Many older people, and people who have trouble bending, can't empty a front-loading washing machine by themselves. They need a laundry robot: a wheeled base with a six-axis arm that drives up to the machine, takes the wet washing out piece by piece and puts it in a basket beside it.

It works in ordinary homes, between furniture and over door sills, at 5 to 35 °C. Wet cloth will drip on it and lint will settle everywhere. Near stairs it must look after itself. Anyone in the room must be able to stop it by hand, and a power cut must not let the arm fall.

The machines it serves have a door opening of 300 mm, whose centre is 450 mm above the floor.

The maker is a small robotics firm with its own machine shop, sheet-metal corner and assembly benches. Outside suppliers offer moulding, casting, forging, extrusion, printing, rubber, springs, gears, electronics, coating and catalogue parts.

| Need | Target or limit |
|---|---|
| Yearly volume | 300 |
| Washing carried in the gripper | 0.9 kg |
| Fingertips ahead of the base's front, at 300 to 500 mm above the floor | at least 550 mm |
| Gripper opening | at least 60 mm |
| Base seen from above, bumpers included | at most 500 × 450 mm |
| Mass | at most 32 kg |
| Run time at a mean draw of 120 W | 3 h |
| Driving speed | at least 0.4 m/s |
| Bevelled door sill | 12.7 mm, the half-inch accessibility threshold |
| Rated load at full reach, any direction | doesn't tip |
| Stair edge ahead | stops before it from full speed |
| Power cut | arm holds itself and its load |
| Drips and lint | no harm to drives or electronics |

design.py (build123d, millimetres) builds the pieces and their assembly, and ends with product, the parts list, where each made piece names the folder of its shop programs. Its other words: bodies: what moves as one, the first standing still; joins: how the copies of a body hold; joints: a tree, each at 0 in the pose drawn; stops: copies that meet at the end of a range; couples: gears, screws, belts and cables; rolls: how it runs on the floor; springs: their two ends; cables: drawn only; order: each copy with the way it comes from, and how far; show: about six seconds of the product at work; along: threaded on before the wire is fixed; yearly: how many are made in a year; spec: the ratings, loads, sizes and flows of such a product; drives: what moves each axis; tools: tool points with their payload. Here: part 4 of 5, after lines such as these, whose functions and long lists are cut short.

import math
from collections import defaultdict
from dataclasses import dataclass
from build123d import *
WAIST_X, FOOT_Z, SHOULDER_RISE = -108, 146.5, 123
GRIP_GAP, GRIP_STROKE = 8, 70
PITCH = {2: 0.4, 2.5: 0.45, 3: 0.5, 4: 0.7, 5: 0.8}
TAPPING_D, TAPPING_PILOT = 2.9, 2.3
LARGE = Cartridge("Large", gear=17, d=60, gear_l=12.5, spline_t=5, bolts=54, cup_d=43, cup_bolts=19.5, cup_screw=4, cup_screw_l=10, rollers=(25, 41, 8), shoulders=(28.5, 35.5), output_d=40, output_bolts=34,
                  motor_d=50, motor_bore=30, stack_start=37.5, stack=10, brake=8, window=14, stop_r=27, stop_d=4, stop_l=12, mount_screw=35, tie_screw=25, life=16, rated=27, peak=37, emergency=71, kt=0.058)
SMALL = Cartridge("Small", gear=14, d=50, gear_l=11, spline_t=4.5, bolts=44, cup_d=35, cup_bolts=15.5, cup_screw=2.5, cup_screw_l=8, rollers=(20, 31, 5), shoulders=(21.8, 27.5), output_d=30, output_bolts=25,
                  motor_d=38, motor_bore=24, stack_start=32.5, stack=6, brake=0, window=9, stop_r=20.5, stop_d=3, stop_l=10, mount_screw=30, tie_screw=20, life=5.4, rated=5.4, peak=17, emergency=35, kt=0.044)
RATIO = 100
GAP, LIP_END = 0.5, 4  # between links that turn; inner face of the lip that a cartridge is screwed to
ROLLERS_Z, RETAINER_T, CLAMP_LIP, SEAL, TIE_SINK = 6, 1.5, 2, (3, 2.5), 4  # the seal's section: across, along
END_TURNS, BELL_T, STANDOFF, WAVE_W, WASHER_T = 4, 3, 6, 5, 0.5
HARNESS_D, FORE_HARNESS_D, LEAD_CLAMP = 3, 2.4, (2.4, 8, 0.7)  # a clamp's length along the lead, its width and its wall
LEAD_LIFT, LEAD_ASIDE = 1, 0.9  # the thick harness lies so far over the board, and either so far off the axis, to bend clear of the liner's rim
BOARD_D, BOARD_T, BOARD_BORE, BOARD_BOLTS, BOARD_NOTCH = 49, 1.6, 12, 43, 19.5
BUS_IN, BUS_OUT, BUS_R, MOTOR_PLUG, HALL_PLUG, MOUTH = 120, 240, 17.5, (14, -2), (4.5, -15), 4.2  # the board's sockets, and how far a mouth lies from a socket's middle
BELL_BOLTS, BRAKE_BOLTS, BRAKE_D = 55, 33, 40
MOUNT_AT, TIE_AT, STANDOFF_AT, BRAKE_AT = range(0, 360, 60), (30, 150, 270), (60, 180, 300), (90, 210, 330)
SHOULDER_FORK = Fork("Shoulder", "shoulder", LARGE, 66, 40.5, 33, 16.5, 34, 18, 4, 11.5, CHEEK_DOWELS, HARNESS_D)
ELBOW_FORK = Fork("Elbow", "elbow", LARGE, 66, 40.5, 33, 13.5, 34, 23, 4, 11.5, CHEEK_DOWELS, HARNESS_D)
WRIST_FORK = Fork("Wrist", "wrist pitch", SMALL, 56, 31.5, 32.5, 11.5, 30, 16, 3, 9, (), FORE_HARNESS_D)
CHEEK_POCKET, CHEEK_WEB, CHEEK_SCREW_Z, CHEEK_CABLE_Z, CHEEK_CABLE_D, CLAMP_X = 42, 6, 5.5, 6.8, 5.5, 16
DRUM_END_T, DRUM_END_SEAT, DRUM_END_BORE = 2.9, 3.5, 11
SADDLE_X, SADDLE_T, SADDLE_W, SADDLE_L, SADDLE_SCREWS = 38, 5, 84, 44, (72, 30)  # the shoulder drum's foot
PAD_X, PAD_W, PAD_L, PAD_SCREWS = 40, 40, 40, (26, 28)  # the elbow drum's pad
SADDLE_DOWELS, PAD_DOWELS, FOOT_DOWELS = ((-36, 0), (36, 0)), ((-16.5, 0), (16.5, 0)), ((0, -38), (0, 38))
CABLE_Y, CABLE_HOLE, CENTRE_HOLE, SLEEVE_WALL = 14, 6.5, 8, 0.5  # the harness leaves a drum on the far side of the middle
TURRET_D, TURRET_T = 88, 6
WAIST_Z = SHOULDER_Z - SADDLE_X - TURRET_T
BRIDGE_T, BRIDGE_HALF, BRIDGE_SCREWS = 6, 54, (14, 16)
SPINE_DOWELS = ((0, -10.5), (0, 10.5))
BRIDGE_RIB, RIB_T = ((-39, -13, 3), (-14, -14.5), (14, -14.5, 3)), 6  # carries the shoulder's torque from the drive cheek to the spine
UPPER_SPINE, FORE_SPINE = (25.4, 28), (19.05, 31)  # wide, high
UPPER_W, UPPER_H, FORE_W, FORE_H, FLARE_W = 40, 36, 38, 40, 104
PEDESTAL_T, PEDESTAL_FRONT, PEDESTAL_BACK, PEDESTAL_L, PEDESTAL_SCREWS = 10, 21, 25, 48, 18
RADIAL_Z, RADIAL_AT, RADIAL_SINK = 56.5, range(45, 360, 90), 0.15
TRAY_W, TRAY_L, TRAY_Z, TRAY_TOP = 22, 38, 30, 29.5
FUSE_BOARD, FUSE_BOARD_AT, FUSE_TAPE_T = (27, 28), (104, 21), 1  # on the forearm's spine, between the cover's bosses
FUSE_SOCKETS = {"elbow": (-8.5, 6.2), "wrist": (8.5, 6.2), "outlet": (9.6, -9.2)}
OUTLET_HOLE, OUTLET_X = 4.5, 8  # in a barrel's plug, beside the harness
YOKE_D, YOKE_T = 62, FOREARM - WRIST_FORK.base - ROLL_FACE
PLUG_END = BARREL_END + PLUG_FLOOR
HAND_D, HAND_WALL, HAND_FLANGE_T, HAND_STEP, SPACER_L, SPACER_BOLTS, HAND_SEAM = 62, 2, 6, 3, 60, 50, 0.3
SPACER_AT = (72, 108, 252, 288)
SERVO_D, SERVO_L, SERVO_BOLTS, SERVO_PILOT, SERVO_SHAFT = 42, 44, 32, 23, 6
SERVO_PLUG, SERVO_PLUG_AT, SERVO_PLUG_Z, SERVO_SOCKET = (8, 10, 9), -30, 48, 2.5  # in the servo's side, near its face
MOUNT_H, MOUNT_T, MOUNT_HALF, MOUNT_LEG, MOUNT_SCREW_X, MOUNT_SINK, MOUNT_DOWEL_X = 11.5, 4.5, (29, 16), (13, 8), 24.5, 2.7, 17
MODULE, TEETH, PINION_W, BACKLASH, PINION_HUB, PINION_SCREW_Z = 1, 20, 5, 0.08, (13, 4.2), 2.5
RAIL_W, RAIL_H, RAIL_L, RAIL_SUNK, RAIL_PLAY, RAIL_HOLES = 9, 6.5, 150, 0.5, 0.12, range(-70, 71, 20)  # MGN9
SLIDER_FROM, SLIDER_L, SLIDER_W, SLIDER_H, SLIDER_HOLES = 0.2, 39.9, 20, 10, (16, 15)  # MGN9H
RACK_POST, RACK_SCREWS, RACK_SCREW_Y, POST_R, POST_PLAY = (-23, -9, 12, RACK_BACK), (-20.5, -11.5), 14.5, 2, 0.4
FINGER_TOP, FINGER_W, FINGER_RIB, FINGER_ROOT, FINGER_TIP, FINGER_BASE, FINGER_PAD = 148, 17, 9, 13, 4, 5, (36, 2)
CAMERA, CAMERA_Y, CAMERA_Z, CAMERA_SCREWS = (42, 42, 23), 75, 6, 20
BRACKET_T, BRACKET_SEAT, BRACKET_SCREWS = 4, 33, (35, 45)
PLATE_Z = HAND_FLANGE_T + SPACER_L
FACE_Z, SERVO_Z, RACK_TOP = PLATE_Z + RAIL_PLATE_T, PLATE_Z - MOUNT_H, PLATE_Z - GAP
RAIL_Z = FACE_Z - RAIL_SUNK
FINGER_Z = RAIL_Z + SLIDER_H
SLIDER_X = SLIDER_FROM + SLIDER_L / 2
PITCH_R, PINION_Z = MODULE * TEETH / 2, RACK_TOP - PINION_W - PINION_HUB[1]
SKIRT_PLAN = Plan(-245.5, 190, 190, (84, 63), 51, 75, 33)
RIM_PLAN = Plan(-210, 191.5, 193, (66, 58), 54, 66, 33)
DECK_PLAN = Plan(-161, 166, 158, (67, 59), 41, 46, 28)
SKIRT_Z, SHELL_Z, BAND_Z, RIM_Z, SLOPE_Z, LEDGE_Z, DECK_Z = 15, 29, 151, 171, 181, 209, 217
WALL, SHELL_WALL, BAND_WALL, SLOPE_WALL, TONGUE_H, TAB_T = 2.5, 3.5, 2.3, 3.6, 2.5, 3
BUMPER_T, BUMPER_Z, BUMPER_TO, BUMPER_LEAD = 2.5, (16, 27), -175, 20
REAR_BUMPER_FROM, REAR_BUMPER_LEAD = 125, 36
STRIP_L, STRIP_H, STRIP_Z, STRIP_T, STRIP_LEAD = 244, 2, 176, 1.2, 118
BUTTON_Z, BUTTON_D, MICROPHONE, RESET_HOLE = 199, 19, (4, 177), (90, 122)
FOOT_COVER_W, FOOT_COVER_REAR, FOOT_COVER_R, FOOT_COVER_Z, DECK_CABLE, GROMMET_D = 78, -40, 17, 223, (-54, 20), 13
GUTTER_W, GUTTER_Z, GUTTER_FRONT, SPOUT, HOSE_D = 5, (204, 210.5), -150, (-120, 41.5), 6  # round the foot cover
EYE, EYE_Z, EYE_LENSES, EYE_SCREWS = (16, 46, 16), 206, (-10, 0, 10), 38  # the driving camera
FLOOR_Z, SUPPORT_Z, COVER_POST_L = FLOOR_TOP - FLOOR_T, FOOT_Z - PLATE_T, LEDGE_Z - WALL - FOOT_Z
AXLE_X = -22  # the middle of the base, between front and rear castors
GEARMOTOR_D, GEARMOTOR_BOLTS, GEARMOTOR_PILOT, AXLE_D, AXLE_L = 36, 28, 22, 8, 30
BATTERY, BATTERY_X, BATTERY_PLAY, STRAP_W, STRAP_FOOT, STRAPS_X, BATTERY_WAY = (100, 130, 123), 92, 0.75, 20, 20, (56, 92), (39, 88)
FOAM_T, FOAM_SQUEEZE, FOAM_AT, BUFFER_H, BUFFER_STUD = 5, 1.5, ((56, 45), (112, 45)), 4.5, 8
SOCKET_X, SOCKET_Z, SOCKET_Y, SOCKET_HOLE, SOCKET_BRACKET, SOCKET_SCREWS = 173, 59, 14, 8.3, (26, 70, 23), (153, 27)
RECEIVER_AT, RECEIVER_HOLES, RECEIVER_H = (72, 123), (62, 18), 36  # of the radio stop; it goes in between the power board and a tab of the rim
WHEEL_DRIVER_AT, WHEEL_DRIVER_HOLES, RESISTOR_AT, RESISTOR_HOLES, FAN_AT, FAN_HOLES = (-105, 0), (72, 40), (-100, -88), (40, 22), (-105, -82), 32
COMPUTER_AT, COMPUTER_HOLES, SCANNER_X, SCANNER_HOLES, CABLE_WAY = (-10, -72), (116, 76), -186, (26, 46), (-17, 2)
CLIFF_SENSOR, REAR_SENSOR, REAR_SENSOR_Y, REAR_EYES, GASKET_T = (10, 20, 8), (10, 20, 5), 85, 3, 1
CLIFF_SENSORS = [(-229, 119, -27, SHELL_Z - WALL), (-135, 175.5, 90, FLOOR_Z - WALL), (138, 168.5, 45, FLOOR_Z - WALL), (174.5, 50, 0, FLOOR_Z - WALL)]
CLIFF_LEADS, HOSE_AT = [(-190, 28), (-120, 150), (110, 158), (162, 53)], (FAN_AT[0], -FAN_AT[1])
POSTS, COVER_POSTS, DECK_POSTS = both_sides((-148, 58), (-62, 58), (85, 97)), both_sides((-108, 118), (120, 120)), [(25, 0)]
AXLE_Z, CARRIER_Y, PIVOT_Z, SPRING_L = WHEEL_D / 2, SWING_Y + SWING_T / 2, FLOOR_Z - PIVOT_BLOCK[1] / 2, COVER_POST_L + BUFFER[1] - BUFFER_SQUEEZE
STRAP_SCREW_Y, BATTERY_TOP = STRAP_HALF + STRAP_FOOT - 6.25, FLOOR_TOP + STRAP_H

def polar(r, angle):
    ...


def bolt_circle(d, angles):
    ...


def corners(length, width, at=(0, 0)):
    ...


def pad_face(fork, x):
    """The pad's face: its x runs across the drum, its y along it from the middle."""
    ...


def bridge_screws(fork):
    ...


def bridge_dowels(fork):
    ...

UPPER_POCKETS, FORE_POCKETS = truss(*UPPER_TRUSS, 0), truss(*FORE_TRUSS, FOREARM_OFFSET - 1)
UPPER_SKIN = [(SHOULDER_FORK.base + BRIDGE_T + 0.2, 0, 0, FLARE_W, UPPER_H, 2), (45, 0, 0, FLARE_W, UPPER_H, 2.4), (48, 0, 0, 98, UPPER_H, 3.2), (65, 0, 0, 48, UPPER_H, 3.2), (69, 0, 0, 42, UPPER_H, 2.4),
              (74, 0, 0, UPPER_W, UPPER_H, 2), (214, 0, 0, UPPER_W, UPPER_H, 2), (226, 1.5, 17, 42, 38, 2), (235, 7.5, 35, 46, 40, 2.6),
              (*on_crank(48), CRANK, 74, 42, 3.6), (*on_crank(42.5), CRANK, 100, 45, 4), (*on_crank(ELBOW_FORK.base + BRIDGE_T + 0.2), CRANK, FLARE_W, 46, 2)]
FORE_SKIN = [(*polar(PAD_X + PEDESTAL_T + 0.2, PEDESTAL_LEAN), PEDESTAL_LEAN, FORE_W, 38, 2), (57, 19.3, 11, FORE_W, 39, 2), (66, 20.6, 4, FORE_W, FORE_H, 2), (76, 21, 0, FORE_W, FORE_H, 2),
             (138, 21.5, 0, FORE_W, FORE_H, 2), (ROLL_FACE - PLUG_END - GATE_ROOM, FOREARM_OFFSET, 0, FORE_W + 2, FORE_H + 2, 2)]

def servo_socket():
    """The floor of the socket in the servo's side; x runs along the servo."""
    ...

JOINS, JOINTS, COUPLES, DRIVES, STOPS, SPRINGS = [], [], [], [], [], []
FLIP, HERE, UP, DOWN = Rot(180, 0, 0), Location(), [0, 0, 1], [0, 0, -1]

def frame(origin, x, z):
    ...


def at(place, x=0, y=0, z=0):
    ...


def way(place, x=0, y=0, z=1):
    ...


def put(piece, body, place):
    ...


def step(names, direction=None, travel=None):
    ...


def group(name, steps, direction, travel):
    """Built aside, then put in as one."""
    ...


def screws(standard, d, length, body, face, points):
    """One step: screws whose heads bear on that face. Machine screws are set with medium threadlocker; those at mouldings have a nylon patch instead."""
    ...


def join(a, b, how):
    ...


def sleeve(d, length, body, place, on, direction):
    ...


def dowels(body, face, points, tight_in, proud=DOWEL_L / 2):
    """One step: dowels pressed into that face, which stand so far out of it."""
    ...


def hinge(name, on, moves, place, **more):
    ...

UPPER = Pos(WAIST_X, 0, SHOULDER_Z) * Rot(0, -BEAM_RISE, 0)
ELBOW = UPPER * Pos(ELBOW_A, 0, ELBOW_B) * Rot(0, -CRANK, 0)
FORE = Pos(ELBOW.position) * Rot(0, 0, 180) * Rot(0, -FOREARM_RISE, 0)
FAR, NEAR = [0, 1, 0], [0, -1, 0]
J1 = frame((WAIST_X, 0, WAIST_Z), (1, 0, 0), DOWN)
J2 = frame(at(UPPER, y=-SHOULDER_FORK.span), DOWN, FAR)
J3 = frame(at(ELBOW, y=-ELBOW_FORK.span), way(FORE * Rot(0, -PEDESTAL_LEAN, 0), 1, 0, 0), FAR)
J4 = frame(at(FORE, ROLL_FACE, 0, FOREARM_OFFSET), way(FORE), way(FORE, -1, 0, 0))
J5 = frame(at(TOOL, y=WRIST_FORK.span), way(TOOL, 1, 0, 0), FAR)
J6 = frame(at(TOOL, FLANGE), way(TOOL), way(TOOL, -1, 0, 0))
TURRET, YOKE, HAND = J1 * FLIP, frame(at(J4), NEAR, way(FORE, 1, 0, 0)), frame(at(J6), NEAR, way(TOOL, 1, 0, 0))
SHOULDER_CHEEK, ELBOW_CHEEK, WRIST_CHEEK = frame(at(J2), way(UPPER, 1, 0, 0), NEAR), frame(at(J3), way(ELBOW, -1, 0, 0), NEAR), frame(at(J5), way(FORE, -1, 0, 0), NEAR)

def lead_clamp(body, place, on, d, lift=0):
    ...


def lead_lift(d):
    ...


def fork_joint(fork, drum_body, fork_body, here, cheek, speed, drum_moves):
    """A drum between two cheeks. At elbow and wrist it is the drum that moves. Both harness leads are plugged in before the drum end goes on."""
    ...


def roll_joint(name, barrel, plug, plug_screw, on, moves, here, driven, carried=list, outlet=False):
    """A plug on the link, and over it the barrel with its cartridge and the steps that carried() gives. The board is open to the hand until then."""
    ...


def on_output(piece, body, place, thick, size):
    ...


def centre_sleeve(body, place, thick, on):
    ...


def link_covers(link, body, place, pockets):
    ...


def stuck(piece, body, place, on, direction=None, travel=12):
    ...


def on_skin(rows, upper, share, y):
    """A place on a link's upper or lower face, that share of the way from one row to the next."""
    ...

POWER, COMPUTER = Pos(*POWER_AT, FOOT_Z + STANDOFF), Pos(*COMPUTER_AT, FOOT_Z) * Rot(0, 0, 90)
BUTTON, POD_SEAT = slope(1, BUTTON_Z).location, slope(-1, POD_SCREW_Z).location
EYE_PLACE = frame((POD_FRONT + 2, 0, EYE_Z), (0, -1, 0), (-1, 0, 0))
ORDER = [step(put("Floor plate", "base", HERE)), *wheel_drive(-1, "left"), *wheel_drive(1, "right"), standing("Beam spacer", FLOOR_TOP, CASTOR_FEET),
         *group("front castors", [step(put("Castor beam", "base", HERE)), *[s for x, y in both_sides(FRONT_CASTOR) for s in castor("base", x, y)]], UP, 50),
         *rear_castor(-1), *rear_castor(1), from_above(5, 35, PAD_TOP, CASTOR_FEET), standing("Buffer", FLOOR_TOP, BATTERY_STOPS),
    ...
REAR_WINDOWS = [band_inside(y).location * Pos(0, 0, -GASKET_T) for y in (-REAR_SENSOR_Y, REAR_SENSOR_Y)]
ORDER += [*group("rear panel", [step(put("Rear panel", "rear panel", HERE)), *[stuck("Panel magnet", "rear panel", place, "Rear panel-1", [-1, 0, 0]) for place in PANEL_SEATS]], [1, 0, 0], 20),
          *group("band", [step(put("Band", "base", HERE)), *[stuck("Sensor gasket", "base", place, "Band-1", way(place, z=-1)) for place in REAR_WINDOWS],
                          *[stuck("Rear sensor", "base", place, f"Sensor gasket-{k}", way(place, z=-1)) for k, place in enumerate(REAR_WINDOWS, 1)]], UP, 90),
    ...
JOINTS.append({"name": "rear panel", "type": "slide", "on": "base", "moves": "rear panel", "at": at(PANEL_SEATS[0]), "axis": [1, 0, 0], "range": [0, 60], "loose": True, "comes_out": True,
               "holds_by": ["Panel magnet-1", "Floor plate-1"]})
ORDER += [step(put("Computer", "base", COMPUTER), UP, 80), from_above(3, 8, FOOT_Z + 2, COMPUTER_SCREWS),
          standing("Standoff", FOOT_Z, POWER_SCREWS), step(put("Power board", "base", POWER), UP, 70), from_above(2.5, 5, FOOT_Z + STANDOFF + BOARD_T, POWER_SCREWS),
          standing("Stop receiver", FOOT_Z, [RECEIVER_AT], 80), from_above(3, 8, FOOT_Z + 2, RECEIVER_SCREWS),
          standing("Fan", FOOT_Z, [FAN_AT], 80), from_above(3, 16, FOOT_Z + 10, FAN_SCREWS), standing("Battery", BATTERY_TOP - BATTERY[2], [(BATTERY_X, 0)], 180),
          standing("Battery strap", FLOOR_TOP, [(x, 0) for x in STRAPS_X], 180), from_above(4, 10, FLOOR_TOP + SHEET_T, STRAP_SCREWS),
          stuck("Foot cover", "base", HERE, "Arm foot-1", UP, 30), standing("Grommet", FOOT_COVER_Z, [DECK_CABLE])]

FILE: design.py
# Shoulder, upper arm and elbow. The whole arm lifts off the turret by four screws, once its harness is out of the terminal plug on the power board
SHOULDER_BRIDGE = frame(at(UPPER, SHOULDER_FORK.base), FAR, way(UPPER, 1, 0, 0))
ELBOW_BRIDGE = frame(at(ELBOW, -ELBOW_FORK.base), FAR, way(ELBOW, -1, 0, 0))
HARNESS_PLUG, HARNESS_PLUG_SIZE = UPPER * frame((122, -UPPER_SPINE[0] / 2, 7), (1, 0, 0), NEAR), (22, 10, 4.6)


def bridge_on(fork, place, thick):
    """A bridge gets its liner and its dowels, and is screwed to the spine."""
    name = put(f"{fork.name} bridge", "upper arm", place)
    return [*group(f"{fork.axis} bridge", [step(name), stuck(f"{fork.name} slot liner", "upper arm", place, name, way(place, z=-1), 8),
                                           dowels("upper arm", place * Pos(0, 0, thick), SPINE_DOWELS, name), dowels("upper arm", place * FLIP, bridge_dowels(fork), name)], way(place, z=-1), 10),
            screws("ISO10642", 4, thick + 8, "upper arm", place * FLIP, corners(*BRIDGE_SCREWS))]


ORDER += [*on_output("Turret", "shoulder", TURRET, TURRET_T, LARGE), centre_sleeve("shoulder", TURRET, TURRET_T, "Turret-1"),
          *group("shoulder", [*fork_joint(SHOULDER_FORK, "shoulder", "upper arm", J2, SHOULDER_CHEEK, 195, False),
                              dowels("shoulder", J2 * pad_face(SHOULDER_FORK, SADDLE_X).location, SADDLE_DOWELS, "Shoulder drum-1")], UP, 20),
          screws("ISO4762", 4, 10, "shoulder", TURRET * Pos(0, 0, TURRET_T + SADDLE_T), corners(*SADDLE_SCREWS)),
          stuck("Plug cover", "shoulder", TURRET * Pos(0, 0, TURRET_T), "Turret-1", [1, 0, 0]),
          *group("upper arm", [step(put("Upper spine", "upper arm", UPPER)), *bridge_on(SHOULDER_FORK, SHOULDER_BRIDGE, BRIDGE_T + RIB_T), *bridge_on(ELBOW_FORK, ELBOW_BRIDGE, BRIDGE_T)], way(SHOULDER_BRIDGE), 20),
          screws("ISO10642", 4, 14, "upper arm", SHOULDER_BRIDGE * Pos(0, 0, BRIDGE_T), bridge_screws(SHOULDER_FORK)),
          *group("elbow", fork_joint(ELBOW_FORK, "forearm", "upper arm", J3, ELBOW_CHEEK, 180, True), way(ELBOW, 1, 0, 0), 20),
          screws("ISO10642", 4, 14, "upper arm", ELBOW_BRIDGE * Pos(0, 0, BRIDGE_T), bridge_screws(ELBOW_FORK)),
          stuck("Harness plug", "upper arm", HARNESS_PLUG, "Upper spine-1"), *link_covers("Upper arm", "upper arm", UPPER, UPPER_POCKETS)]

# Forearm and wrist
PEDESTAL, TRAY = J3 * pad_face(ELBOW_FORK, PAD_X).location, J4 * frame((TRAY_TOP, 0, TRAY_Z), (0, 0, 1), (1, 0, 0))
FUSES = FORE * frame((FUSE_BOARD_AT[0], -FORE_SPINE[0] / 2 - FUSE_TAPE_T, FUSE_BOARD_AT[1]), (1, 0, 0), (0, -1, 0))


def wrist_fork():
    return [*on_output("Wrist yoke", "wrist fork", YOKE, YOKE_T, SMALL), *group("wrist", fork_joint(WRIST_FORK, "wrist", "wrist fork", J5, WRIST_CHEEK, 225, True), way(YOKE), 20),
            screws("ISO10642", 3, 12, "wrist fork", YOKE * FLIP, bridge_screws(WRIST_FORK))]


ORDER += [*group("forearm", [step(put("Forearm spine", "forearm", FORE)), step(put("Pedestal", "forearm", PEDESTAL), way(PEDESTAL, z=-1), 10),
                             screws("ISO10642", 4, 16, "forearm", PEDESTAL * FLIP, [(-PEDESTAL_SCREWS / 2, 0), (PEDESTAL_SCREWS / 2, 0)]),
                             dowels("forearm", PEDESTAL * FLIP, PAD_DOWELS, "Pedestal-1")], way(PEDESTAL), 20),
          screws("ISO4762", 4, 12, "forearm", PEDESTAL * Pos(0, 0, PEDESTAL_T - 4.2), corners(*PAD_SCREWS)),
          sleeve(CABLE_HOLE, 19, "forearm", PEDESTAL * Pos(0, CABLE_Y, PEDESTAL_T - 19), "Pedestal-1", way(PEDESTAL)),
          stuck("Service cap", "forearm", PEDESTAL * frame((5, -PAD_L / 2, -3.6), (1, 0, 0), (0, -1, 0)), "Elbow drum-1"),
          *roll_joint("forearm roll", "Forearm barrel", "Forearm plug", 10, "forearm", "wrist fork", J4, YOKE, wrist_fork, outlet=True),
          stuck("Lead tray", "forearm", J4, "Forearm barrel-1", way(TRAY)), stuck("Lead plug", "forearm", TRAY * Pos(9, 0, 0), "Lead tray-1"),
          stuck("Board tape", "forearm", FUSES * Pos(0, 0, -FUSE_TAPE_T), "Forearm spine-1"), stuck("Fuse board", "forearm", FUSES, "Board tape-1"),
          *link_covers("Forearm", "forearm", FORE, FORE_POCKETS),
          *roll_joint("tool roll", "Wrist barrel", "Wrist plug", 8, "wrist", "hand", J6, HAND)]

# Gripper and camera
FORWARD, BACKWARD, OPENED = way(HAND), way(HAND, z=-1), math.degrees(GRIP_GAP / 2 / PITCH_R)
FINGERS = {"near finger": HAND, "far finger": HAND * Rot(0, 0, 180)}
BRACKET_DECK = HAND * frame((0, BRACKET_SEAT + BRACKET_T, 0), (-1, 0, 0), (0, 1, 0))
SERVO = [put("Gripper servo", "hand", HAND), put("Gripper servo shaft", "pinion", HAND * Rot(0, 0, -OPENED))]
PINION, SERVO_PORT = HAND * Pos(0, 0, PINION_Z) * Rot(0, 0, -OPENED), HAND * servo_socket().location
JAWS = [step(put("Rail plate", "hand", HAND)), step(put("Rail", "hand", HAND), FORWARD, 10), screws("ISO4762", 3, 6, "hand", HAND * Pos(0, 0, RAIL_Z + RAIL_H - 3.5), [(x, 0) for x in RAIL_HOLES])]
for finger_body, finger_side in FINGERS.items():
    opened = finger_side * Pos(GRIP_GAP / 2, 0, 0)
    slider, rack, finger, base = put("Slider", finger_body, opened), put("Rack", finger_body, opened), put("Finger", finger_body, opened), opened * Pos(0, 0, FINGER_Z + FINGER_BASE)
    JAWS += [step(slider, way(finger_side, 1, 0, 0), RAIL_L / 2),
             *group(finger_body, [step(finger), stuck("Finger pad", finger_body, opened * frame((FINGER_PAD[1], 0, FINGER_TOP - FINGER_PAD[0] / 2), (0, 0, 1), (-1, 0, 0)), finger)], FORWARD, 80),
             screws("ISO4762", 3, 8, finger_body, base, corners(*SLIDER_HOLES, (SLIDER_X, 0))),
             step(rack, BACKWARD, 20), screws("ISO4762", 2, 10, finger_body, base, [(x, RACK_SCREW_Y) for x in RACK_SCREWS])]
    JOINTS.append({"name": finger_body, "type": "slide", "on": "hand", "moves": finger_body, "at": at(opened, SLIDER_X, 0, RAIL_Z + RAIL_H / 2), "axis": way(finger_side, 1, 0, 0),
                   "range": [-GRIP_GAP / 2, (GRIP_STROKE - GRIP_GAP) / 2]})
    COUPLES.append({"follows": finger_body, "drive": "grip", "ratio": math.radians(PITCH_R), "between": [rack, "Pinion-1"]})
    STOPS += [{"joint": finger_body, "at": (GRIP_STROKE - GRIP_GAP) / 2, "between": [rack, "Rail plate-1"]}, {"joint": finger_body, "at": -GRIP_GAP / 2, "between": ["Finger pad-1", "Finger pad-2"]}]
hinge("grip", "hand", "pinion", HAND * Pos(0, 0, RACK_TOP) * FLIP, range=[-OPENED, math.degrees(GRIP_STROKE / 2 / PITCH_R) - OPENED])
DRIVES.append({"joint": "grip", "by": SERVO, "rated": 0.8, "peak": 1, "speed": 460, "brake": False})
ORDER += [*on_output("Hand flange", "hand", HAND, HAND_FLANGE_T, SMALL), centre_sleeve("hand", HAND, HAND_FLANGE_T, "Hand flange-1"),
          lead_clamp("hand", HAND * Pos(CLAMP_X, 0, HAND_FLANGE_T), "Hand flange-1", FORE_HARNESS_D),
          step([put("Hand spacer", "hand", HAND * Rot(0, 0, angle) * Pos(SPACER_BOLTS / 2, 0, HAND_FLANGE_T) * Rot(0, 0, 30)) for angle in SPACER_AT], FORWARD, 10),
          step(put("Hand shell", "hand", HAND), FORWARD, 70),
          *group("gripper drive", [*JAWS, *group("servo", [
              step(SERVO), step(put("Pinion", "pinion", PINION), FORWARD, 12), screws("ISO4026", 3, 4, "pinion", PINION * frame((SERVO_SHAFT / 2 + 3.5, 0, PINION_SCREW_Z), UP, (1, 0, 0)), [(0, 0)]),
              step(put("Servo mount", "hand", HAND), FORWARD, 15), screws("ISO10642", 3, 10, "hand", HAND * Pos(0, 0, SERVO_Z + MOUNT_T), bolt_circle(SERVO_BOLTS, RADIAL_AT)),
              dowels("hand", HAND * Pos(0, 0, PLATE_Z), [(-MOUNT_DOWEL_X, 0), (MOUNT_DOWEL_X, 0)], "Servo mount-1", proud=3)], BACKWARD, 15),
              screws("ISO4762", 3, 12, "hand", HAND * Pos(0, 0, SERVO_Z + MOUNT_SINK) * FLIP, [(-MOUNT_SCREW_X, 0), (MOUNT_SCREW_X, 0)]),
              # The servo's plug goes in while the drive stands 30 out of the shell; the lead's spare length then folds in beside the servo
              step(put("Servo plug", "hand", SERVO_PORT), way(SERVO_PORT), 5)], FORWARD, 60),
          screws("ISO10642", 3, 8, "hand", HAND * Pos(0, 0, FACE_Z), bolt_circle(SPACER_BOLTS, SPACER_AT)),
          *group("camera", [step(put("Camera bracket", "hand", HAND)),
                            step([put("Wrist camera", "hand", HAND), put("Camera plug", "hand", HAND * frame((0, CAMERA_Y - CAMERA[1] / 2, CAMERA_Z + 6), (1, 0, 0), (0, -1, 0)))], FORWARD, 55),
                            screws("ISO10642", 3, 8, "hand", HAND * Pos(0, 0, CAMERA_Z - BRACKET_T) * FLIP, [(0, k * CAMERA_SCREWS / 2 - CAMERA_Y) for k in (-1, 1)])], way(BRACKET_DECK), 10),
          screws("TAPPING", TAPPING_D, 13, "hand", BRACKET_DECK, [(0, z) for z in BRACKET_SCREWS])]
join("Hand shell-1", "Hand flange-1", "glue")

# The deck goes on last, under the arm; its magnets hold to the rim's screws
ORDER += [{"group": "deck", "steps": [step(put("Deck", "base", HERE)), *[stuck("Deck magnet", "base", Pos(x, y, DECK_Z - WALL) * FLIP, "Deck-1") for x, y in COVER_POSTS]]},
          {"put": ["@deck"], "path": [[0, 0, DECK_Z - LEDGE_Z + 1], [DECK_PLAN.rear - DECK_PLAN.front, 0, 0]]}]
for number in range(1, len(COVER_POSTS) + 1):
    join(f"Deck magnet-{number}", f"Button screw M5x12-{number}", "magnet")

# Clips of the camera's cable
FORE_CLIP = FORE * on_skin(FORE_SKIN[3:5], 1, 0.9, -7.5)
COLLAR_CLIP = PEDESTAL * frame((PEDESTAL_BACK, 4, PEDESTAL_T / 2), (0, 0, 1), (1, 0, 0))
CRANK_CLIP = UPPER * on_skin(UPPER_SKIN[8:10], 0, 0.6, 12)
BEAM_CLIP = UPPER * frame((163, UPPER_W / 2, -6), (1, 0, 0), FAR)
ORDER += [stuck("Cable clip", "forearm", FORE_CLIP, "Forearm far cover-1"), stuck("Cable clip", "forearm", COLLAR_CLIP, "Pedestal-1"),
          *[stuck("Cable clip", "upper arm", place, "Upper arm far cover-1") for place in (CRANK_CLIP, BEAM_CLIP)]]

# ================================================================ wiring
# Rails
#   24 V battery: 7S pack, 21 to 29.4 V, 30 A, switched by the main switch through its protection board; fused 20 A on the power board.
#     The charging socket reaches it through a diode and a fuse of 5 A, so its pin is dead.
#   24 V drives: 16 A, behind two relays in series that the computer closes in turn over a precharge resistor, and whose contacts it reads back.
#     Fused 10 A to the arm, 6.3 A to the waist and 8 A to the wheels. From 30.7 V a chopper, with a slow fuse of 3 A, passes what the motors feed back to the dump resistor.
#   24 V wrist and 24 V outlet: from the fuse board in the forearm, where the harness gets thinner; 5 A for J4 to J6 and the gripper, 1 A for the spare outlet.
#   Stop: the button in the rim and, in series with it, the radio receiver's contacts feed both relays' coils. As they drop, the drives' rail is laid on the dump resistor, which brakes every motor, J4 to J6 and the wheels too.
#     Under 18 V each driver board shuts its bridge and lets its brake close, with no software. After a stop the computer waits for a reset.
#   12 V logic: converter on the power board, 3 A, for computer and fan. 5 V: from the computer's ports, 2 A. 3.3 V: on each driver board.
# Consumers
#   J1 to J6: each motor (9 A at a phase's crest on 0.5 mm2, or 5.4 A on 0.34) on its own driver board, whose bridge gives 12 A. The board reads the stator's Hall sensors and the output's
#     magnet ring, and switches the brake (J1 to J3, 0.2 A). J1 has its own feed. The harness (24 V drives and CAN) passes through it to J2, and from board to board on to the
#     gripper's servo (1.5 A peak), which ends the bus: 2 x 0.75 mm2 for 10 A as far as the fuse board, 2 x 0.34 for 5 A beyond, and 2 x 0.14 to the outlet.
#     It is loose fine strands in a braid, and goes through the hollow shaft of every joint. There it twists only where it lies straight, 66 long at J2 and J3 and 48 at J4 to J6,
#     which stretches a strand 1 from the axis by 0.1% at most; clamps on the board and in the drive cheek keep the twist from bends and sockets.
#     Each length is threaded with bare contacts, and gets its housings and is plugged in before the drum end or barrel goes on. The plug on the upper spine parts J2 from J3.
#   Wheel motors (5 A peak), with Hall sensors and encoders: the wheel driver, on 24 V drives and CAN.
#   Scanner, cameras, eight cliff sensors, two rear sensors, both bumper strips, light strip and the button's second contact: the computer. Fan and stop receiver: the power board.
SENSOR_D, OUTLET_D, BEND = 2, 1.5, 3  # a lead bends on three diameters
POWER_SOCKETS = {"battery": (36, 37), "charge": (36, 2), "receiver": (36, 20), "button": (24, 49), "fan": (-38, 8), "computer": (-38, -6), "control": (-38, -26),
                 "arm": (-22, -44), "waist": (-1, -44), "wheels": (17, -44), "dump": (31, -44)}


def run(body, place, *points):
    return [[body, at(place, *p)] for p in points]


def chassis(*points):
    return run("base", HERE, *points)


def hung(d, *runs, finish="black rubber"):
    """A cable that hangs free. Each point gets the direction from the point before it to the one after it."""
    points = [p for some in runs for p in some]
    ahead = lambda k: (Vector(points[min(k + 1, len(points) - 1)][1]) - Vector(points[max(k - 1, 0)][1])).normalized()
    return {"d": d, "finish": finish, "through": [[*p, [round(v, 4) for v in ahead(k)]] for k, p in enumerate(points)]}


def laid(d, *runs, finish="black rubber"):
    """A lead that runs straight from corner to corner, and takes each on its bending radius."""
    bodies, points = zip(*[(body, Vector(p)) for some in runs for body, p in some])
    ways = [(b - a).normalized() for a, b in zip(points, points[1:])]
    through = [(bodies[0], points[0], ways[0])]
    for body, corner, before, after in zip(bodies[1:], points[1:], ways, ways[1:]):
        half = math.radians(before.get_angle(after)) / 2
        early, middle = BEND * d * math.tan(half), [(body, corner + (after - before).normalized() * BEND * d * (1 / math.cos(half) - 1), before + after)] if half > 0.4 else []
        through += [(body, corner - before * early, before), *middle, (body, corner + after * early, after)]
    through = [p for p, following in zip(through, [*through[1:], (None, points[-1])]) if (following[1] - p[1]).length > 0.3] + [(bodies[-1], points[-1], ways[-1])]
    return {"d": d, "finish": finish, "through": [[body, [round(v, 3) for v in p], [round(v, 4) for v in ahead.normalized()]] for body, p, ahead in through]}


def power(socket, top, aside=0):
    """Out of one of the power board's sockets, up to that height."""
    x, y = POWER_SOCKETS[socket]
    return run("base", POWER, (x, y + aside, BOARD_T + 1), (x, y + aside, top - FOOT_Z - STANDOFF))


def down_from(socket, x, z):
    """From the power board down through the support plate's opening."""
    return power(socket, 176) + chassis((x, CABLE_WAY[1] + 5, 176), (x, CABLE_WAY[1] + 5, z))


def up_to_computer(x, z):
    """Up through the same opening, into a port."""
    return chassis((x, CABLE_WAY[1] - 4, z), (x, CABLE_WAY[1] - 4, FOOT_Z + 12), (x, PORT_Y, FOOT_Z + 12))


def bus(body, place, size, angle, d):
    return run(body, place, (*polar(BUS_R - MOUTH, angle), size.board + BOARD_T + d / 2))


def through_tube(body, place, size, socket, d):
    """From a board's socket through its clamp, and over the liner's rim into the hollow shaft."""
    z = size.board + BOARD_T + lead_lift(d) + d / 2
    return run(body, place, (*polar(BUS_R - MOUTH, socket), z), (*polar(-LEAD_ASIDE, socket), z))


def fused(socket, d):
    """The mouth of one of the fuse board's sockets."""
    x, y = FUSE_SOCKETS[socket]
    return run("forearm", FUSES, (math.copysign(FUSE_BOARD[0] / 2 - 0.7, x), y, BOARD_T + d / 2))


def through_plug(body, place):
    """Through a barrel's plug, and round the axis on the side away from the outgoing lead."""
    z = SMALL.board + BOARD_T + 2.6
    return run(body, place, (0, -CABLE_Y - 0.5, PLUG_END + 6), (0, -CABLE_Y - 0.5, z), (7, -6, z), (5.5, 3.5, z), (-2, 7.5, z - 0.8)) + bus(body, place, SMALL, BUS_IN, FORE_HARNESS_D)


def through_window(body, place, fork, socket, d, x, low):
    """From the board over the motor's socket, down through the notches at that radius, to that corner in the motor case's window."""
    high = 2 * fork.span - GAP - DRUM_END_T - d / 2
    return bus(body, place, fork.size, socket, d) + run(body, place, (*polar(3, socket), high), (x, 0, high), (low[0], 0, low[1]))


def through_cheek(drum_body, fork_body, place, fork, cheek, socket):
    """From the board along the whole hollow shaft, and under the drive cheek's cap through the clamp."""
    lane = CHEEK_WEB + fork.lead / 2
    return through_tube(drum_body, place, fork.size, socket, fork.lead) + run(fork_body, cheek, (0, 0, lane), (CLAMP_X + LEAD_CLAMP[0], 0, lane))

def servo_lead():
    """Under the servo to the clamp, and up beside it in an S, which holds 45 of spare length."""
    r, low, bend = SERVO_D / 2 + 5, HAND_FLANGE_T + FORE_HARNESS_D / 2, 2 * BEND * FORE_HARNESS_D
    fold = [(*polar(r, angle), low + k * bend) for angle, k in ((0, 0), (0, 1), (50, 1), (50, 2), (10, 2), (SERVO_PLUG_AT, 2))]
    return run("hand", HAND, (-LEAD_ASIDE, 0, low + 2.6), (CLAMP_X - 3, 0, low), *fold, (*polar(r, SERVO_PLUG_AT), SERVO_PLUG_Z - SERVO_PLUG[0] / 2))


def bumper_leads(route):
    return [laid(1.2, route(k), finish=f"{colour} plastic") for k, colour in ((-0.7, "red"), (0.7, "black"))]


def motor_leads(body, place, size):
    """Three phases, the Hall sensors' lead and the brake's, side by side through the notches."""
    d, x, coils, top = 1.4 if size.brake else 1.2, 22.5 if size.brake else 22, size.stack_start + size.stack + END_TURNS, size.board + BOARD_T + 0.7
    start = lambda y: [(x, y, coils)] if size.brake else [(size.motor_d / 2 - 3, y, coils), (size.motor_d / 2 - 3, y, coils + 2), (x, y, size.board - 2.5)]
    socket = lambda y, pole: [(x, y, top), (MOTOR_PLUG[0] + MOUTH, MOTOR_PLUG[1] + pole, top)]
    leads = [laid(d, run(body, place, *start(y), *socket(y, pole)), finish=f"{colour} plastic") for y, pole, colour in ((-1, -2, "red"), (1, 2, "yellow"), (3, 6, "blue"))]
    leads.append(laid(1.2, run(body, place, *start(-2.7), (x, -2.7, top + 3), (17, HALL_PLUG[1], top + 2), (HALL_PLUG[0] + 2, HALL_PLUG[1], top)), finish="grey plastic"))
    return leads + ([laid(d, run(body, place, (BRAKE_D / 2 - 0.5, -4.4, size.rear - 7), (x, -4.4, size.rear - 4), *socket(-4.4, -6)))] if size.brake else [])


def cliff_lead(k, side):
    """Under the floor plate to its hole, up, and along under the support plate in a lane of its own."""
    (below, above), lane, low, high = CLIFF_WAYS[k], -27 + 6 * k + 1.5 * side, CLIFF_SENSORS[k][3] - CLIFF_SENSOR[2] / 2, 134 - 3 * k
    route = [*[(*p, low) for p in (*below, CLIFF_LEADS[k])], *[(*p, high)[:3] for p in above], (lane, above[-1][1], high)]
    return laid(SENSOR_D, chassis(*[(x, side * y, z) for x, y, z in route]), up_to_computer(lane, high))


# Each cliff sensor's lead: its corners under the floor plate, and those above
CLIFF_WAYS = [([(-233.5, 110.1), (-238, 102), (-234, 60)], [(*CLIFF_LEADS[0], 56), (-150, 36, 56), (-150, 36)]), ([(-125, 175.5), (-116, 175.5)], [CLIFF_LEADS[1], (-90, 100)]),
              ([(131, 175.5), (126, 178)], [CLIFF_LEADS[2], (90, 114)]), ([(174.5, 60), (174.5, 68), (160, 72)], [CLIFF_LEADS[3], (162, 109)])]
CHEEK_LANE = CHEEK_WEB + HARNESS_D / 2
PORT_Y, PORTS_FRONT, PORTS_REAR = COMPUTER_AT[1] + COMPUTER_HOLES[0] / 2 - 5, COMPUTER_AT[0] - COMPUTER_HOLES[1] / 2 - 6, COMPUTER_AT[0] + COMPUTER_HOLES[1] / 2 + 6
SPINE_LANE, DRIVER_PORTS = UPPER_SPINE[0] / 2 + 2.5, WHEEL_DRIVER_AT[0] + WHEEL_DRIVER_HOLES[0] / 2 - 5
CABLES = [
    # Supply, charging and stop. All keep out of the battery's way up
    laid(6, chassis((74, 50, BATTERY_TOP), (74, 50, 192)), power("battery", 192)[::-1], finish="red rubber"),
    laid(3, chassis((SOCKET_X - 13, SOCKET_Y, SOCKET_Z), (151, SOCKET_Y, SOCKET_Z), (151, SOCKET_Y, 152), (BATTERY_X + BATTERY[0] / 2, SOCKET_Y, 152))),
    laid(3, chassis((SOCKET_X - 13, -SOCKET_Y, SOCKET_Z), (146, -SOCKET_Y, SOCKET_Z), (146, -SOCKET_Y, 112), (146, 108, 112), (43, 108, 112), (43, 80, 112), (43, 80, 176)), power("charge", 176)[::-1]),
    laid(3, run("base", BUTTON, (0, -3, -26), (0, -3, -38)), chassis((150, 104, 190), (40, 104, 196)), power("button", 196)[::-1]),
    laid(SENSOR_D, run("base", BUTTON, (0, 3, -26), (0, 3, -38)), chassis((150, -96, 186), (60, -96, 168), (PORTS_REAR, -96, 168))),
    laid(3, power("receiver", 166), chassis((39, RECEIVER_AT[1], 166), (RECEIVER_AT[0] - RECEIVER_HOLES[0] / 2 + 5, RECEIVER_AT[1], 166))),
    laid(3, down_from("dump", 3, 106), chassis((-52, -30, 106), (-52, RESISTOR_AT[1], 106), (-52, RESISTOR_AT[1], 54), (RESISTOR_AT[0] + RESISTOR_HOLES[0] / 2 + 5, RESISTOR_AT[1], 54))),
    # Computer and fan
    laid(3, power("computer", 186), chassis((-68, 30, 186), (-68, -36, 170), (PORTS_FRONT, -36, 170))),
    laid(3, power("control", 176), chassis((-63.5, 28, 176), (-63.5, -28, 165), (PORTS_FRONT, -28, 165))),
    *[laid(1.2, power("fan", 170, k), chassis((-59, 78 + k, 170), (-59, 78 + k, 159 - k), (-59, -72, 159 - k), (FAN_AT[0] + 20, -72, 152 - k)), finish=f"{colour} plastic") for k, colour in ((-1.25, "red"), (1.25, "black"))],
    # Wheels
    laid(HARNESS_D, down_from("wheels", -2, 100), chassis((-50, 0, 100), (-50, 0, 54), (DRIVER_PORTS, 0, 54))),
    *[laid(4, chassis((DRIVER_PORTS, side * 16, 54), (-62, side * 16, 54)), run(f"{word} swing arm", Pos(AXLE_X, side * 24, AXLE_Z), (-32, 0, 6), (-15, 0, 0))) for side, word in ((-1, "left"), (1, "right"))],
    # Sensors and light
    *[cliff_lead(k, side) for k in range(len(CLIFF_SENSORS)) for side in (-1, 1)],
    *bumper_leads(lambda k: chassis(*[(x, BUMPER_LEAD + k, SKIRT_Z + 1.5) for x in (SKIRT_PLAN.front, -225)], (-190, 25 + k, 20), (-190, 25 + k, 53), (-150, 25 + k, 53), (-150, 25 + k, 128),
                                    (-32 + k, 25 + k, 128)) + up_to_computer(-32 + k, 128)),
    *bumper_leads(lambda k: chassis(*[(x, REAR_BUMPER_LEAD + k, SKIRT_Z + 1.5) for x in (SKIRT_PLAN.rear, 162 + k)], (162 + k, 50, 20), (162 + k, 50, 129), (162 + k, 100, 129), (162 + k, 112 + k, 120),
                                    (-4.5 - k, 112 + k, 120)) + up_to_computer(-4.5 - k, 120)),
    laid(3, chassis((SCANNER_X + 19, -20, SUPPORT_Z - 12), (-36, -20, SUPPORT_Z - 12)), up_to_computer(-36, SUPPORT_Z - 12)),
    *[laid(SENSOR_D, run("base", place, (0, 0, -REAR_SENSOR[2]), (0, 0, -REAR_SENSOR[2] - 12)), chassis(*route))
      for place, route in zip(REAR_WINDOWS, ([(148, -100, 158), (PORTS_REAR, -100, 158)], [(148, 100, 158), (38.5, 100, 158), (38.5, 11, 158), (13, 11, 158), (13, PORT_Y, 158)]))],
    laid(1.5, chassis((RIM_PLAN.rear - STRIP_T, -STRIP_LEAD, STRIP_Z), (150, -STRIP_LEAD, STRIP_Z), (135, -108, STRIP_Z), (PORTS_REAR, -108, 168))),
    laid(3.5, run("base", EYE_PLACE, (0, 0, -EYE[0])), run("base", POD_SEAT, (0, 0, 4), (0, 0, -18)), chassis((-130, -50, 172), (PORTS_FRONT, -50, 172))),
    laid(HOSE_D, chassis((*SPOUT, GUTTER_Z[0]), (*SPOUT, 186), (*HOSE_AT, 160), (*HOSE_AT, FLOOR_Z - 4)), finish="clear"),  # the gutter's drain hose
    # The waist's feed, and the arm's harness
    laid(HARNESS_D, down_from("waist", -11, 112), run("base", J1, (*polar(4.2, BUS_IN), WAIST_Z - 112), (*polar(4.2, BUS_IN), LARGE.board + BOARD_T + HARNESS_D / 2)), bus("base", J1, LARGE, BUS_IN, HARNESS_D)),
    laid(HARNESS_D, down_from("arm", -38, 118), chassis((WAIST_X, 0, 118)), run("shoulder", J2, (SADDLE_X - 1, 0, SHOULDER_FORK.span)), through_window("shoulder", J2, SHOULDER_FORK, BUS_IN, HARNESS_D, 26.5, (26.5, 57))[::-1]),
    laid(HARNESS_D, through_cheek("shoulder", "upper arm", J2, SHOULDER_FORK, SHOULDER_CHEEK, BUS_OUT),
         run("upper arm", UPPER, (41, -SHOULDER_FORK.span - CHEEK_LANE, 0), (49.5, -39.5, 1.5), (66, -SPINE_LANE, 7)), run("upper arm", HARNESS_PLUG, (-HARNESS_PLUG_SIZE[0] / 2, 0, 2.5))),
    laid(HARNESS_D, through_cheek("forearm", "upper arm", J3, ELBOW_FORK, ELBOW_CHEEK, BUS_IN), run("upper arm", ELBOW_BRIDGE, (-ELBOW_FORK.span - CHEEK_LANE, 0, 1), (-SPINE_LANE, 0, 24)),
         run("upper arm", UPPER, (225, -SPINE_LANE, 7)), run("upper arm", HARNESS_PLUG, (HARNESS_PLUG_SIZE[0] / 2, 0, 2.5))),
    laid(HARNESS_D, through_window("forearm", J3, ELBOW_FORK, BUS_OUT, HARNESS_D, 26.5, (26.5, ELBOW_FORK.span + CABLE_Y - 0.7)), run("forearm", PEDESTAL, (0, CABLE_Y, PEDESTAL_T + 8)),
         run("forearm", FORE, (76, -CABLE_Y, 27.6)), fused("elbow", HARNESS_D)),
    laid(FORE_HARNESS_D, fused("wrist", FORE_HARNESS_D), run("forearm", FORE, (130, -CABLE_Y, 27.6)), through_plug("forearm", J4)),
    laid(FORE_HARNESS_D, through_tube("forearm", J4, SMALL, BUS_OUT, FORE_HARNESS_D), run("wrist fork", YOKE, (0, 0, 5.3), (WRIST_FORK.span + CHEEK_CABLE_Z + 1.2, 0, 4)),
         through_cheek("wrist", "wrist fork", J5, WRIST_FORK, WRIST_CHEEK, BUS_IN)[::-1]),
    laid(FORE_HARNESS_D, through_window("wrist", J5, WRIST_FORK, BUS_OUT, FORE_HARNESS_D, 22.4, (23.3, 44.4)), through_plug("wrist", J6)[1:]),
    laid(FORE_HARNESS_D, through_tube("wrist", J6, SMALL, BUS_OUT, FORE_HARNESS_D), servo_lead()),
    *[lead for body, place, size in (("base", J1, LARGE), ("shoulder", J2, LARGE), ("forearm", J3, LARGE), ("forearm", J4, SMALL), ("wrist", J5, SMALL), ("wrist", J6, SMALL)) for lead in motor_leads(body, place, size)],
    # The lead over the wrist is a spare outlet of the bus, on its own fuse, looped for J4's travel and parked on the fork
    laid(OUTLET_D, run("forearm", J4, (TRAY_TOP - 1, 2, TRAY_Z + 9), (23.4, 4.3, TRAY_Z + 9), *[(x, y, 58.5) for x, y in ((23.4, 4.3), (10, 13), (-7, 15), (-16, 0), (-OUTLET_X, -CABLE_Y))],
                       (-OUTLET_X, -CABLE_Y, PLUG_END + 8)), run("forearm", FORE, (130, -CABLE_Y, 11.8)), fused("outlet", OUTLET_D)),
    hung(3.5, run("forearm", TRAY, (1.5, 0, 3.5), (-6, 2, 4.5)), run("forearm", FORE, (199, -12, 56), (192, -32, 42), (200, -38, 24), (209, -30, 44)), run("wrist fork", FORE, (216, -17, 55), (226, -22, 52), (226, -26, 42), (221, -27, 33))),
    # The wrist camera's cable, outside. It slides in its clips: the elbow's loop feeds the wrist, the coil on the deck the shoulder and waist
    hung(5, run("hand", HAND, (0, 48, CAMERA_Z), (1, 47, -5), (8, 42, -20), (28, 31, -42)), run("wrist fork", FORE, (277, 48, 24), (246, 52, 28), (213, 52, 32)),
         run("forearm", FORE, (183, 45, 41), (163, 25, 52), (150, 4, 55.5), (141, -5, 49)), run("forearm", FORE_CLIP, (4, 0, 4.2), (-4, 0, 4.2)), run("forearm", FORE, (103, -7, 47), (74, -6, 48), (50, -5, 46)),
         run("forearm", COLLAR_CLIP, (4, 0, 4.2), (-3, 0, 4.2)), run("forearm", FORE, (8, 3, 36), (-15, 12, 33), (-36, 16, 19)),
         run("upper arm", UPPER, (328, -10, 4), (325, -5, -17), (312, 0, -32), (292, 6, -42), (265, 12, -41), (239, 18, -32), (208, 23, -20), (183, 24.3, -8)), run("upper arm", BEAM_CLIP, (4, 0, 4.2), (-4, 0, 4.2)), run("upper arm", UPPER, (140, 24.5, -9), (90, 24, -26)),
         chassis((-36, 22, 258), (-44, 34, 244), (-56, 54, 234), (-47, 70, 232), (-31, 69, 232), (-22, 55, 232), (-28, 35, 231), (-42, 12, 229), (-35, -5, 226), (-21, 8, 220), (-27, 34, 219), (-41, 51, 221),
                 (-53, 44, 228), (-54, 35, 240), (-54, 23, 237), (*DECK_CABLE, FOOT_COVER_Z + 2), (*DECK_CABLE, FOOT_COVER_Z - 9), (*DECK_CABLE, 196), (-51, 12, 178), (-47, -6, 170), (-47, PORT_Y, 170))),
]

# ================================================================ the pieces
SILVER, SATIN, DARK, MIDDLE = "#c9cbce paint", "#c2b8ac paint", "#232426 plastic", [(0, 0)]


def made(folder, material, finish):
    return {"folder": folder, "material": material, "finish": finish}


def aluminium(folder, finish="aluminium"):
    return made(folder, "aluminium 6061-T6", finish)


def bought(name, material, finish, grams, *threads):
    return {"bought": name, "material": material, "finish": finish, "grams": grams, **({"threads": [t for some in threads for t in some]} if threads else {})}


def thread(d, points, z0, z1, male=False, pitch=None):
    return [{"male": male, "d": d, "pitch": pitch or PITCH[d], "from": [x, y, z0], "to": [x, y, z1]} for x, y in points]


def cartridge_pieces(size, spacer, grams):
    name, folder, steel = size.name, size.name.lower(), "bearing steel 100Cr6"
    gear = f"flat strain wave gear component set size {size.gear}, {size.d} x {size.gear_l}, {RATIO}:1, {size.life} N m for life, {size.rated} mean, {size.peak} peak, {size.emergency} in an emergency"
    rollers = "crossed roller bearing {} x {} x {}".format(*size.rollers)
    motor = f"frameless brushless motor {size.motor_d}x{size.stack}, 24 V {130 if size.brake else 45} W, {0.38 if size.brake else 0.1} N m, {size.kt} N m/A, with three linear Hall sensors"
    return {f"{name} motor case": aluminium(f"{folder}_motor_case"), f"{name} end bell": aluminium(f"{folder}_end_bell"), f"{name} drum end": aluminium(f"{folder}_drum_end"),
            f"{name} rotor shaft": made(f"{folder}_rotor_shaft", "alloy steel 42CrMo4", "steel"), f"{name} cable tube": made(f"{folder}_cable_tube", "stainless steel 304", "stainless steel"),
            f"{name} stator": bought(motor, "copper", "copper", grams[0]), f"{name} rotor": bought(motor, "steel C45", "blackened steel", grams[1]),
            f"{name} gear housing": made(f"{folder}_gear_housing", "aluminium 7075-T6", "aluminium"), f"{name} clamp ring": made(f"{folder}_clamp_ring", "aluminium 7075-T6", "aluminium"),
            f"{name} output flange": made(f"{folder}_output_flange", "alloy steel 42CrMo4", "blackened steel"), f"{name} retainer": made(f"{folder}_retainer", "steel C45", "steel"),
            f"{name} bearing outer": bought(rollers, steel, "steel", grams[2]), f"{name} bearing inner": bought(rollers, steel, "steel", grams[3]),
            f"{name} circular spline": bought(gear, "ductile iron", "blackened steel", grams[4]), f"{name} flexspline": bought(gear, "alloy steel 42CrMo4", "steel", grams[5]),
            f"{name} wave generator": bought(gear, steel, "brass", grams[6]), f"{name} lip seal": bought(f"lip seal {size.output_d} x {size.seal_d} x {SEAL[1]}", "rubber NBR", "black rubber", 1.5),
            f"{name} stop pin": bought(f"hardened dowel pin ISO 8734 {size.stop_d} x {size.stop_l}", steel, "steel", grams[7]),
            f"{name} end spacer": bought(f"hex spacer M2.5 x {spacer}, male-female", "brass C360", "brass", 1, thread(2.5, MIDDLE, 0, -5, male=True), thread(2.5, MIDDLE, spacer, spacer - 4))}


# A brake holds 30 N m at the joint and the gear's friction a third more; a stop at full speed puts 42 N m through a reducer that bears 71
BRAKE, GEARMOTOR = "spring-applied brake 40 mm, 24 V 5 W, 0.3 N m", "geared brushless servo motor 36 mm, 51:1, 24 V 25 W, 2 N m, keyed axle"
CASTOR, GRIP_SERVO = "swivel castor 50 mm, grey rubber tread, 40 kg, plate 50 x 50", "geared servo actuator 42 mm, 7:1, 24 V 20 W, 0.8 N m, CAN, with its keyed plug"
GUIDE = "miniature linear guide MGN9H, stainless, sealed, rail 150 with two sliders"
DEPTH_CAMERA = "stereo depth camera 42 x 42 x 23, USB 5 V 2 W, with its plug"
PIECES = {
    "Skirt": made("skirt", "PC-ABS", "#151516 plastic"), "Shell": made("shell", "PC-ABS", SATIN), "Rear panel": made("rear_panel", "PA12", SATIN),
    "Band": made("band", "PC", "#211d1b plastic"), "Rim": made("rim", "PC-ABS", "#b4bccb paint"), "Deck": made("deck", "PC-ABS", "#3d403a plastic"),
    "Foot cover": made("foot_cover", "PA12", "#2c2d30 paint"), "Camera pod": made("camera_pod", "PA12", "#b4bccb paint"),
    "Floor plate": made("floor_plate", "mild steel S235", "zinc steel"), "Support plate": made("support_plate", "mild steel S235", "zinc steel"), "Post": aluminium("post"), "Cover post": aluminium("cover_post"),
    "Castor beam": made("castor_beam", "mild steel S235", "zinc steel"), "Castor pad": made("castor_pad", "mild steel S235", "zinc steel"),
    "Left swing arm": aluminium("left_swing_arm"), "Right swing arm": aluminium("right_swing_arm"), "Pivot block": aluminium("pivot_block"), "Wheel carrier": aluminium("wheel_carrier"),
    "Pivot pin": made("pivot_pin", "stainless steel 303", "stainless steel"), "Wheel hub": made("wheel_hub", "stainless steel 303", "stainless steel"),
    "Wheel spring": made("wheel_spring", "spring steel", "zinc steel"), "Sensor gasket": made("sensor_gasket", "rubber EPDM", "black rubber"),
    "Battery strap": made("battery_strap", "aluminium 5052-H32", "aluminium"), "Socket bracket": made("socket_bracket", "aluminium 5052-H32", "aluminium"),
    "Power board": made("power_board", "FR4", "green plastic"), "Driver board": made("driver_board", "FR4", "green plastic"), "Fuse board": made("fuse_board", "FR4", "green plastic"),
    **cartridge_pieces(LARGE, ELBOW_FORK.end_spacer, (80, 28, 30, 20, 45, 20, 35, 1.2)), **cartridge_pieces(SMALL, WRIST_FORK.end_spacer, (40, 13, 9, 6, 30, 12, 18, 0.6)),
    "Arm foot": aluminium("arm_foot", "#2c2d30 aluminium"), "Turret": aluminium("turret", "#2c2d30 aluminium"), "Plug cover": made("plug_cover", "PA12", "#4a4b4f paint"),
    **{f"{fork.name} {piece}": aluminium(f"{fork.name} {piece}".lower().replace(" ", "_")) for fork in (SHOULDER_FORK, ELBOW_FORK, WRIST_FORK) for piece in ("drum", "drive cheek", "far cheek")},
    "Wrist drum": aluminium("wrist_drum", "#45463f aluminium"), "Joint cap": aluminium("joint_cap"),
    "Shoulder bridge": aluminium("shoulder_bridge"), "Elbow bridge": aluminium("elbow_bridge"), "Upper spine": aluminium("upper_spine"), "Forearm spine": aluminium("forearm_spine"),
    **{f"{link} {half} cover": made(f"{link} {half} cover".lower().replace(" ", "_"), "PC-ABS", SILVER) for link in ("Upper arm", "Forearm") for half in ("near", "far")},
    "Pedestal": aluminium("pedestal"), "Forearm barrel": aluminium("forearm_barrel"), "Wrist barrel": aluminium("wrist_barrel"),
    "Forearm plug": aluminium("barrel_plug"), "Wrist plug": aluminium("barrel_plug", "#2c2d30 aluminium"), "Lead tray": made("lead_tray", "PA12", "#55564e paint"), "Wrist yoke": aluminium("wrist_yoke"),
    "Hand flange": aluminium("hand_flange"), "Hand shell": made("hand_shell", "PA12", "#b2b4b7 paint"), "Rail plate": aluminium("rail_plate"), "Servo mount": aluminium("servo_mount"), "Finger": aluminium("finger"),
    "Pinion": made("pinion", "stainless steel 303", "stainless steel"), "Rack": made("rack", "aluminium 7075-T6", "#55564e aluminium"), "Finger pad": made("finger_pad", "rubber NBR", "black rubber"),
    "Camera bracket": made("camera_bracket", "PA12", SILVER),
    "Brake": bought(BRAKE, "steel C45", "zinc steel", 48, thread(2.5, bolt_circle(BRAKE_BOLTS, BRAKE_AT), LARGE.rear, LARGE.rear - 4.5)), "Brake disc": bought(BRAKE, "steel C45", "blackened steel", 12),
    **{f"Bearing {number} {race}": {"bought": f"BEARING {number}"} for number in (6801, 6802) for race in ("inner", "outer")},
    "Wave washer": bought("wave spring washer 17 x 20.8 x 0.15, free height 1.3, 20 N at 0.5", "spring steel", "steel", 0.2),
    "Output magnet ring": bought("encoder magnet ring 8 x 15 x 2.5, N45SH, diametric", "steel C45", "nickel", 2.4),
    "Standoff": bought("hex spacer M2.5 x 6, male-female", "brass C360", "brass", 1, thread(2.5, MIDDLE, 0, -8, male=True), thread(2.5, MIDDLE, STANDOFF, STANDOFF - 4.5)),
    "Hand spacer": bought("hex spacer M3 x 60, male-female", "aluminium 6061-T6", "aluminium", 3.5, thread(3, MIDDLE, 0, -5, male=True), thread(3, MIDDLE, SPACER_L, SPACER_L - 7)),
    "Beam spacer": bought("steel spacer 10 x 5.3 x 20", "free-cutting steel 11SMnPb30", "zinc steel", 9), "Foam pad": bought("self-adhesive foam pad 20 x 20 x 5", "foam", "black rubber", 0.3),
    "Buffer": bought("rubber buffer 15 x 15, 70 Shore A, with M5 stud", "rubber NBR", "black rubber", 6, thread(5, MIDDLE, 0, -BUFFER_STUD, male=True)),
    "Deck buffer": bought("rubber buffer 12 x 4.5 with M5 stud", "rubber NBR", "black rubber", 3, thread(5, MIDDLE, 0, -BUFFER_STUD, male=True)),
    "Grommet": bought("slit grommet for a hole of 13 and a cable of 5", "rubber EPDM", "black rubber", 1),
    **{f"{kind} clamp {d}": bought(f"self-adhesive {kind.lower()} clamp for {d} mm", "PA6", "white plastic", 0.1) for kind, d in (("Lead", HARNESS_D), ("Lead", FORE_HARNESS_D), ("Raised lead", HARNESS_D))},
    "Shoulder slot liner": bought("self-adhesive nylon edge strip 6 x 0.5, cut to 27", "PA6", "white plastic", 0.1),
    "Elbow slot liner": bought("self-adhesive nylon edge strip 6 x 0.5, cut to 35", "PA6", "white plastic", 0.1),
    "Board tape": bought("double-sided insulating foam tape 1 thick, cut to 27 x 28", "foam", "grey plastic", 0.5),
    "Tube bush": bought("dry-running polymer bush 8 x 9 x 5", "PA6", "grey plastic", 0.1),
    "Dowel 3x6": {"bought": "ISO2338 3x6"}, "Dowel 3x8": {"bought": "ISO2338 3x8"}, "Pivot clip": {"bought": "DIN6799 6"},
    "Hub clip": {**bought("circlip DIN 471 15 x 1", "spring steel", "blackened steel", 0.7), "flexible": True}, "Spring seat": bought("large washer 5.3 x 25 x 1.2", "steel DC01", "zinc steel", 4.4),
    "Gearmotor": bought(GEARMOTOR, "steel C45", "#2a2a2c paint", 480, thread(3, bolt_circle(GEARMOTOR_BOLTS, RADIAL_AT), 0, -6)), "Gearmotor axle": bought(GEARMOTOR, "steel C45", "steel", 20),
    "Wheel": bought("robot wheel 150 x 30, polyurethane tread on a nylon core", "PA6", "#2a2a2c plastic", 290),
    "Castor plate": bought(CASTOR, "steel DC01", "zinc steel", 65), "Castor fork": bought(CASTOR, "steel DC01", "zinc steel", 50), "Castor wheel": bought(CASTOR, "PA6", "grey plastic", 30),
    "Battery": bought("lithium-ion battery 7S 25.2 V 20 Ah, 30 A, with protection board and thermistor", "ABS", "#27488a plastic", 3070),
    "Stop receiver": bought("safety radio receiver 24 V 1 W, paired with two radio stop buttons, relay contacts 30 V 3 A that open at a press or after 0.5 s without either's signal", "ABS", DARK, 60),
    "Charging socket": {"bought": "JACK 5.5x2.1", "finish": "black plastic"}, "Socket nut": {"bought": "ISO4035 M8x1"},
    "Main switch": bought("latching push switch M8, 30 V 1 A, for the battery's enable input", "brass C360", "nickel", 4, thread(8, MIDDLE, 0, -8, male=True, pitch=1)),
    "Computer": bought("vision computer 12 V 25 W, with radio, inertial unit, CAN and USB", "aluminium 6063-T6", "#2a2a2c paint", 450),
    "Wheel driver": bought("two-channel brushless motor driver 24 V, 2 x 5 A, CAN", "aluminium 6063-T6", "#2a2a2c paint", 120), "Fan": bought("fan 40 x 10, 12 V 1 W", "PBT-GF30", DARK, 15),
    "Dump resistor": bought("wirewound resistor 3.3 ohm 50 W in an aluminium case, 500 W for a second", "aluminium 6063-T6", "brass", 32),
    **{piece: bought(f"self-adhesive switching strip 11 x 2.5 for the {end}, closes at 10 N, with end resistor, 5 V", "rubber EPDM", "#151516 plastic", 20)
       for piece, end in (("Bumper strip", "nose"), ("Rear bumper strip", "rear"))},
    "Rear sensor": bought("time-of-flight distance sensor 8 x 8 zones, 60 x 60 degrees, 5 V 0.3 W", "ABS", DARK, 2),
    "Scanner": bought("laser scanner 360 degrees, 12 m, 5 V 1 W", "PC", DARK, 50, thread(3, corners(*SCANNER_HOLES), 0, -7)), "Cliff sensor": bought("infrared cliff sensor 5 V 0.1 W", "ABS", DARK, 4),
    "Driving camera": bought("stereo depth camera module 46 x 16 x 16, USB 5 V 2 W", "aluminium 6063-T6", DARK, 25, thread(2, [(-EYE_SCREWS / 2, 0), (EYE_SCREWS / 2, 0)], 0, -5.5)),
    "Button": bought("latching stop button 19 mm, stainless, two contacts 30 V 3 A", "stainless steel 304", "chrome", 22, thread(BUTTON_D, MIDDLE, 0, -14, male=True, pitch=1)),
    "Button nut": bought("panel nut M19 x 1", "brass C360", "nickel", 3, thread(BUTTON_D, MIDDLE, 0, 3, pitch=1)),
    "Light strip": bought("status light strip 244 x 2, smoked, 5 V 0.5 W", "PC", DARK, 1), "Panel magnet": {"bought": "MAGNET 6x3"}, "Deck magnet": {"bought": "MAGNET 10x1.5"},
    "Gripper servo": bought(GRIP_SERVO, "aluminium 6061-T6", "#2a2a2c paint", 140, thread(3, bolt_circle(SERVO_BOLTS, RADIAL_AT), SERVO_Z, SERVO_Z - 6)), "Gripper servo shaft": bought(GRIP_SERVO, "steel C45", "steel", 8),
    "Servo plug": bought(GRIP_SERVO, "PA6", DARK, 1),
    "Rail": bought(GUIDE, "stainless steel 420", "steel", 57), "Slider": bought(GUIDE, "stainless steel 420", "steel", 26, thread(3, corners(*SLIDER_HOLES, (SLIDER_X, 0)), FINGER_Z, FINGER_Z - 3.5)),
    "Wrist camera": bought(DEPTH_CAMERA, "aluminium 6061-T6", "aluminium", 60, thread(3, [(0, CAMERA_Y + k * CAMERA_SCREWS / 2) for k in (-1, 1)], CAMERA_Z, CAMERA_Z + 5.5)),
    "Camera plug": bought(DEPTH_CAMERA, "PVC", DARK, 5), "Lead plug": bought("keyed plug, 4 poles, 30 V 3 A", "PA6", DARK, 3), "Service cap": bought("dust cap 18 x 6", "PVC", DARK, 1),
    "Harness plug": bought("keyed wire-to-wire plug and socket, 6 poles, 30 V 5 A a pole", "PA6", DARK, 2), "Cable clip": bought("self-adhesive cable clip 5 mm", "PA6", "#d5d6d8 plastic", 1),
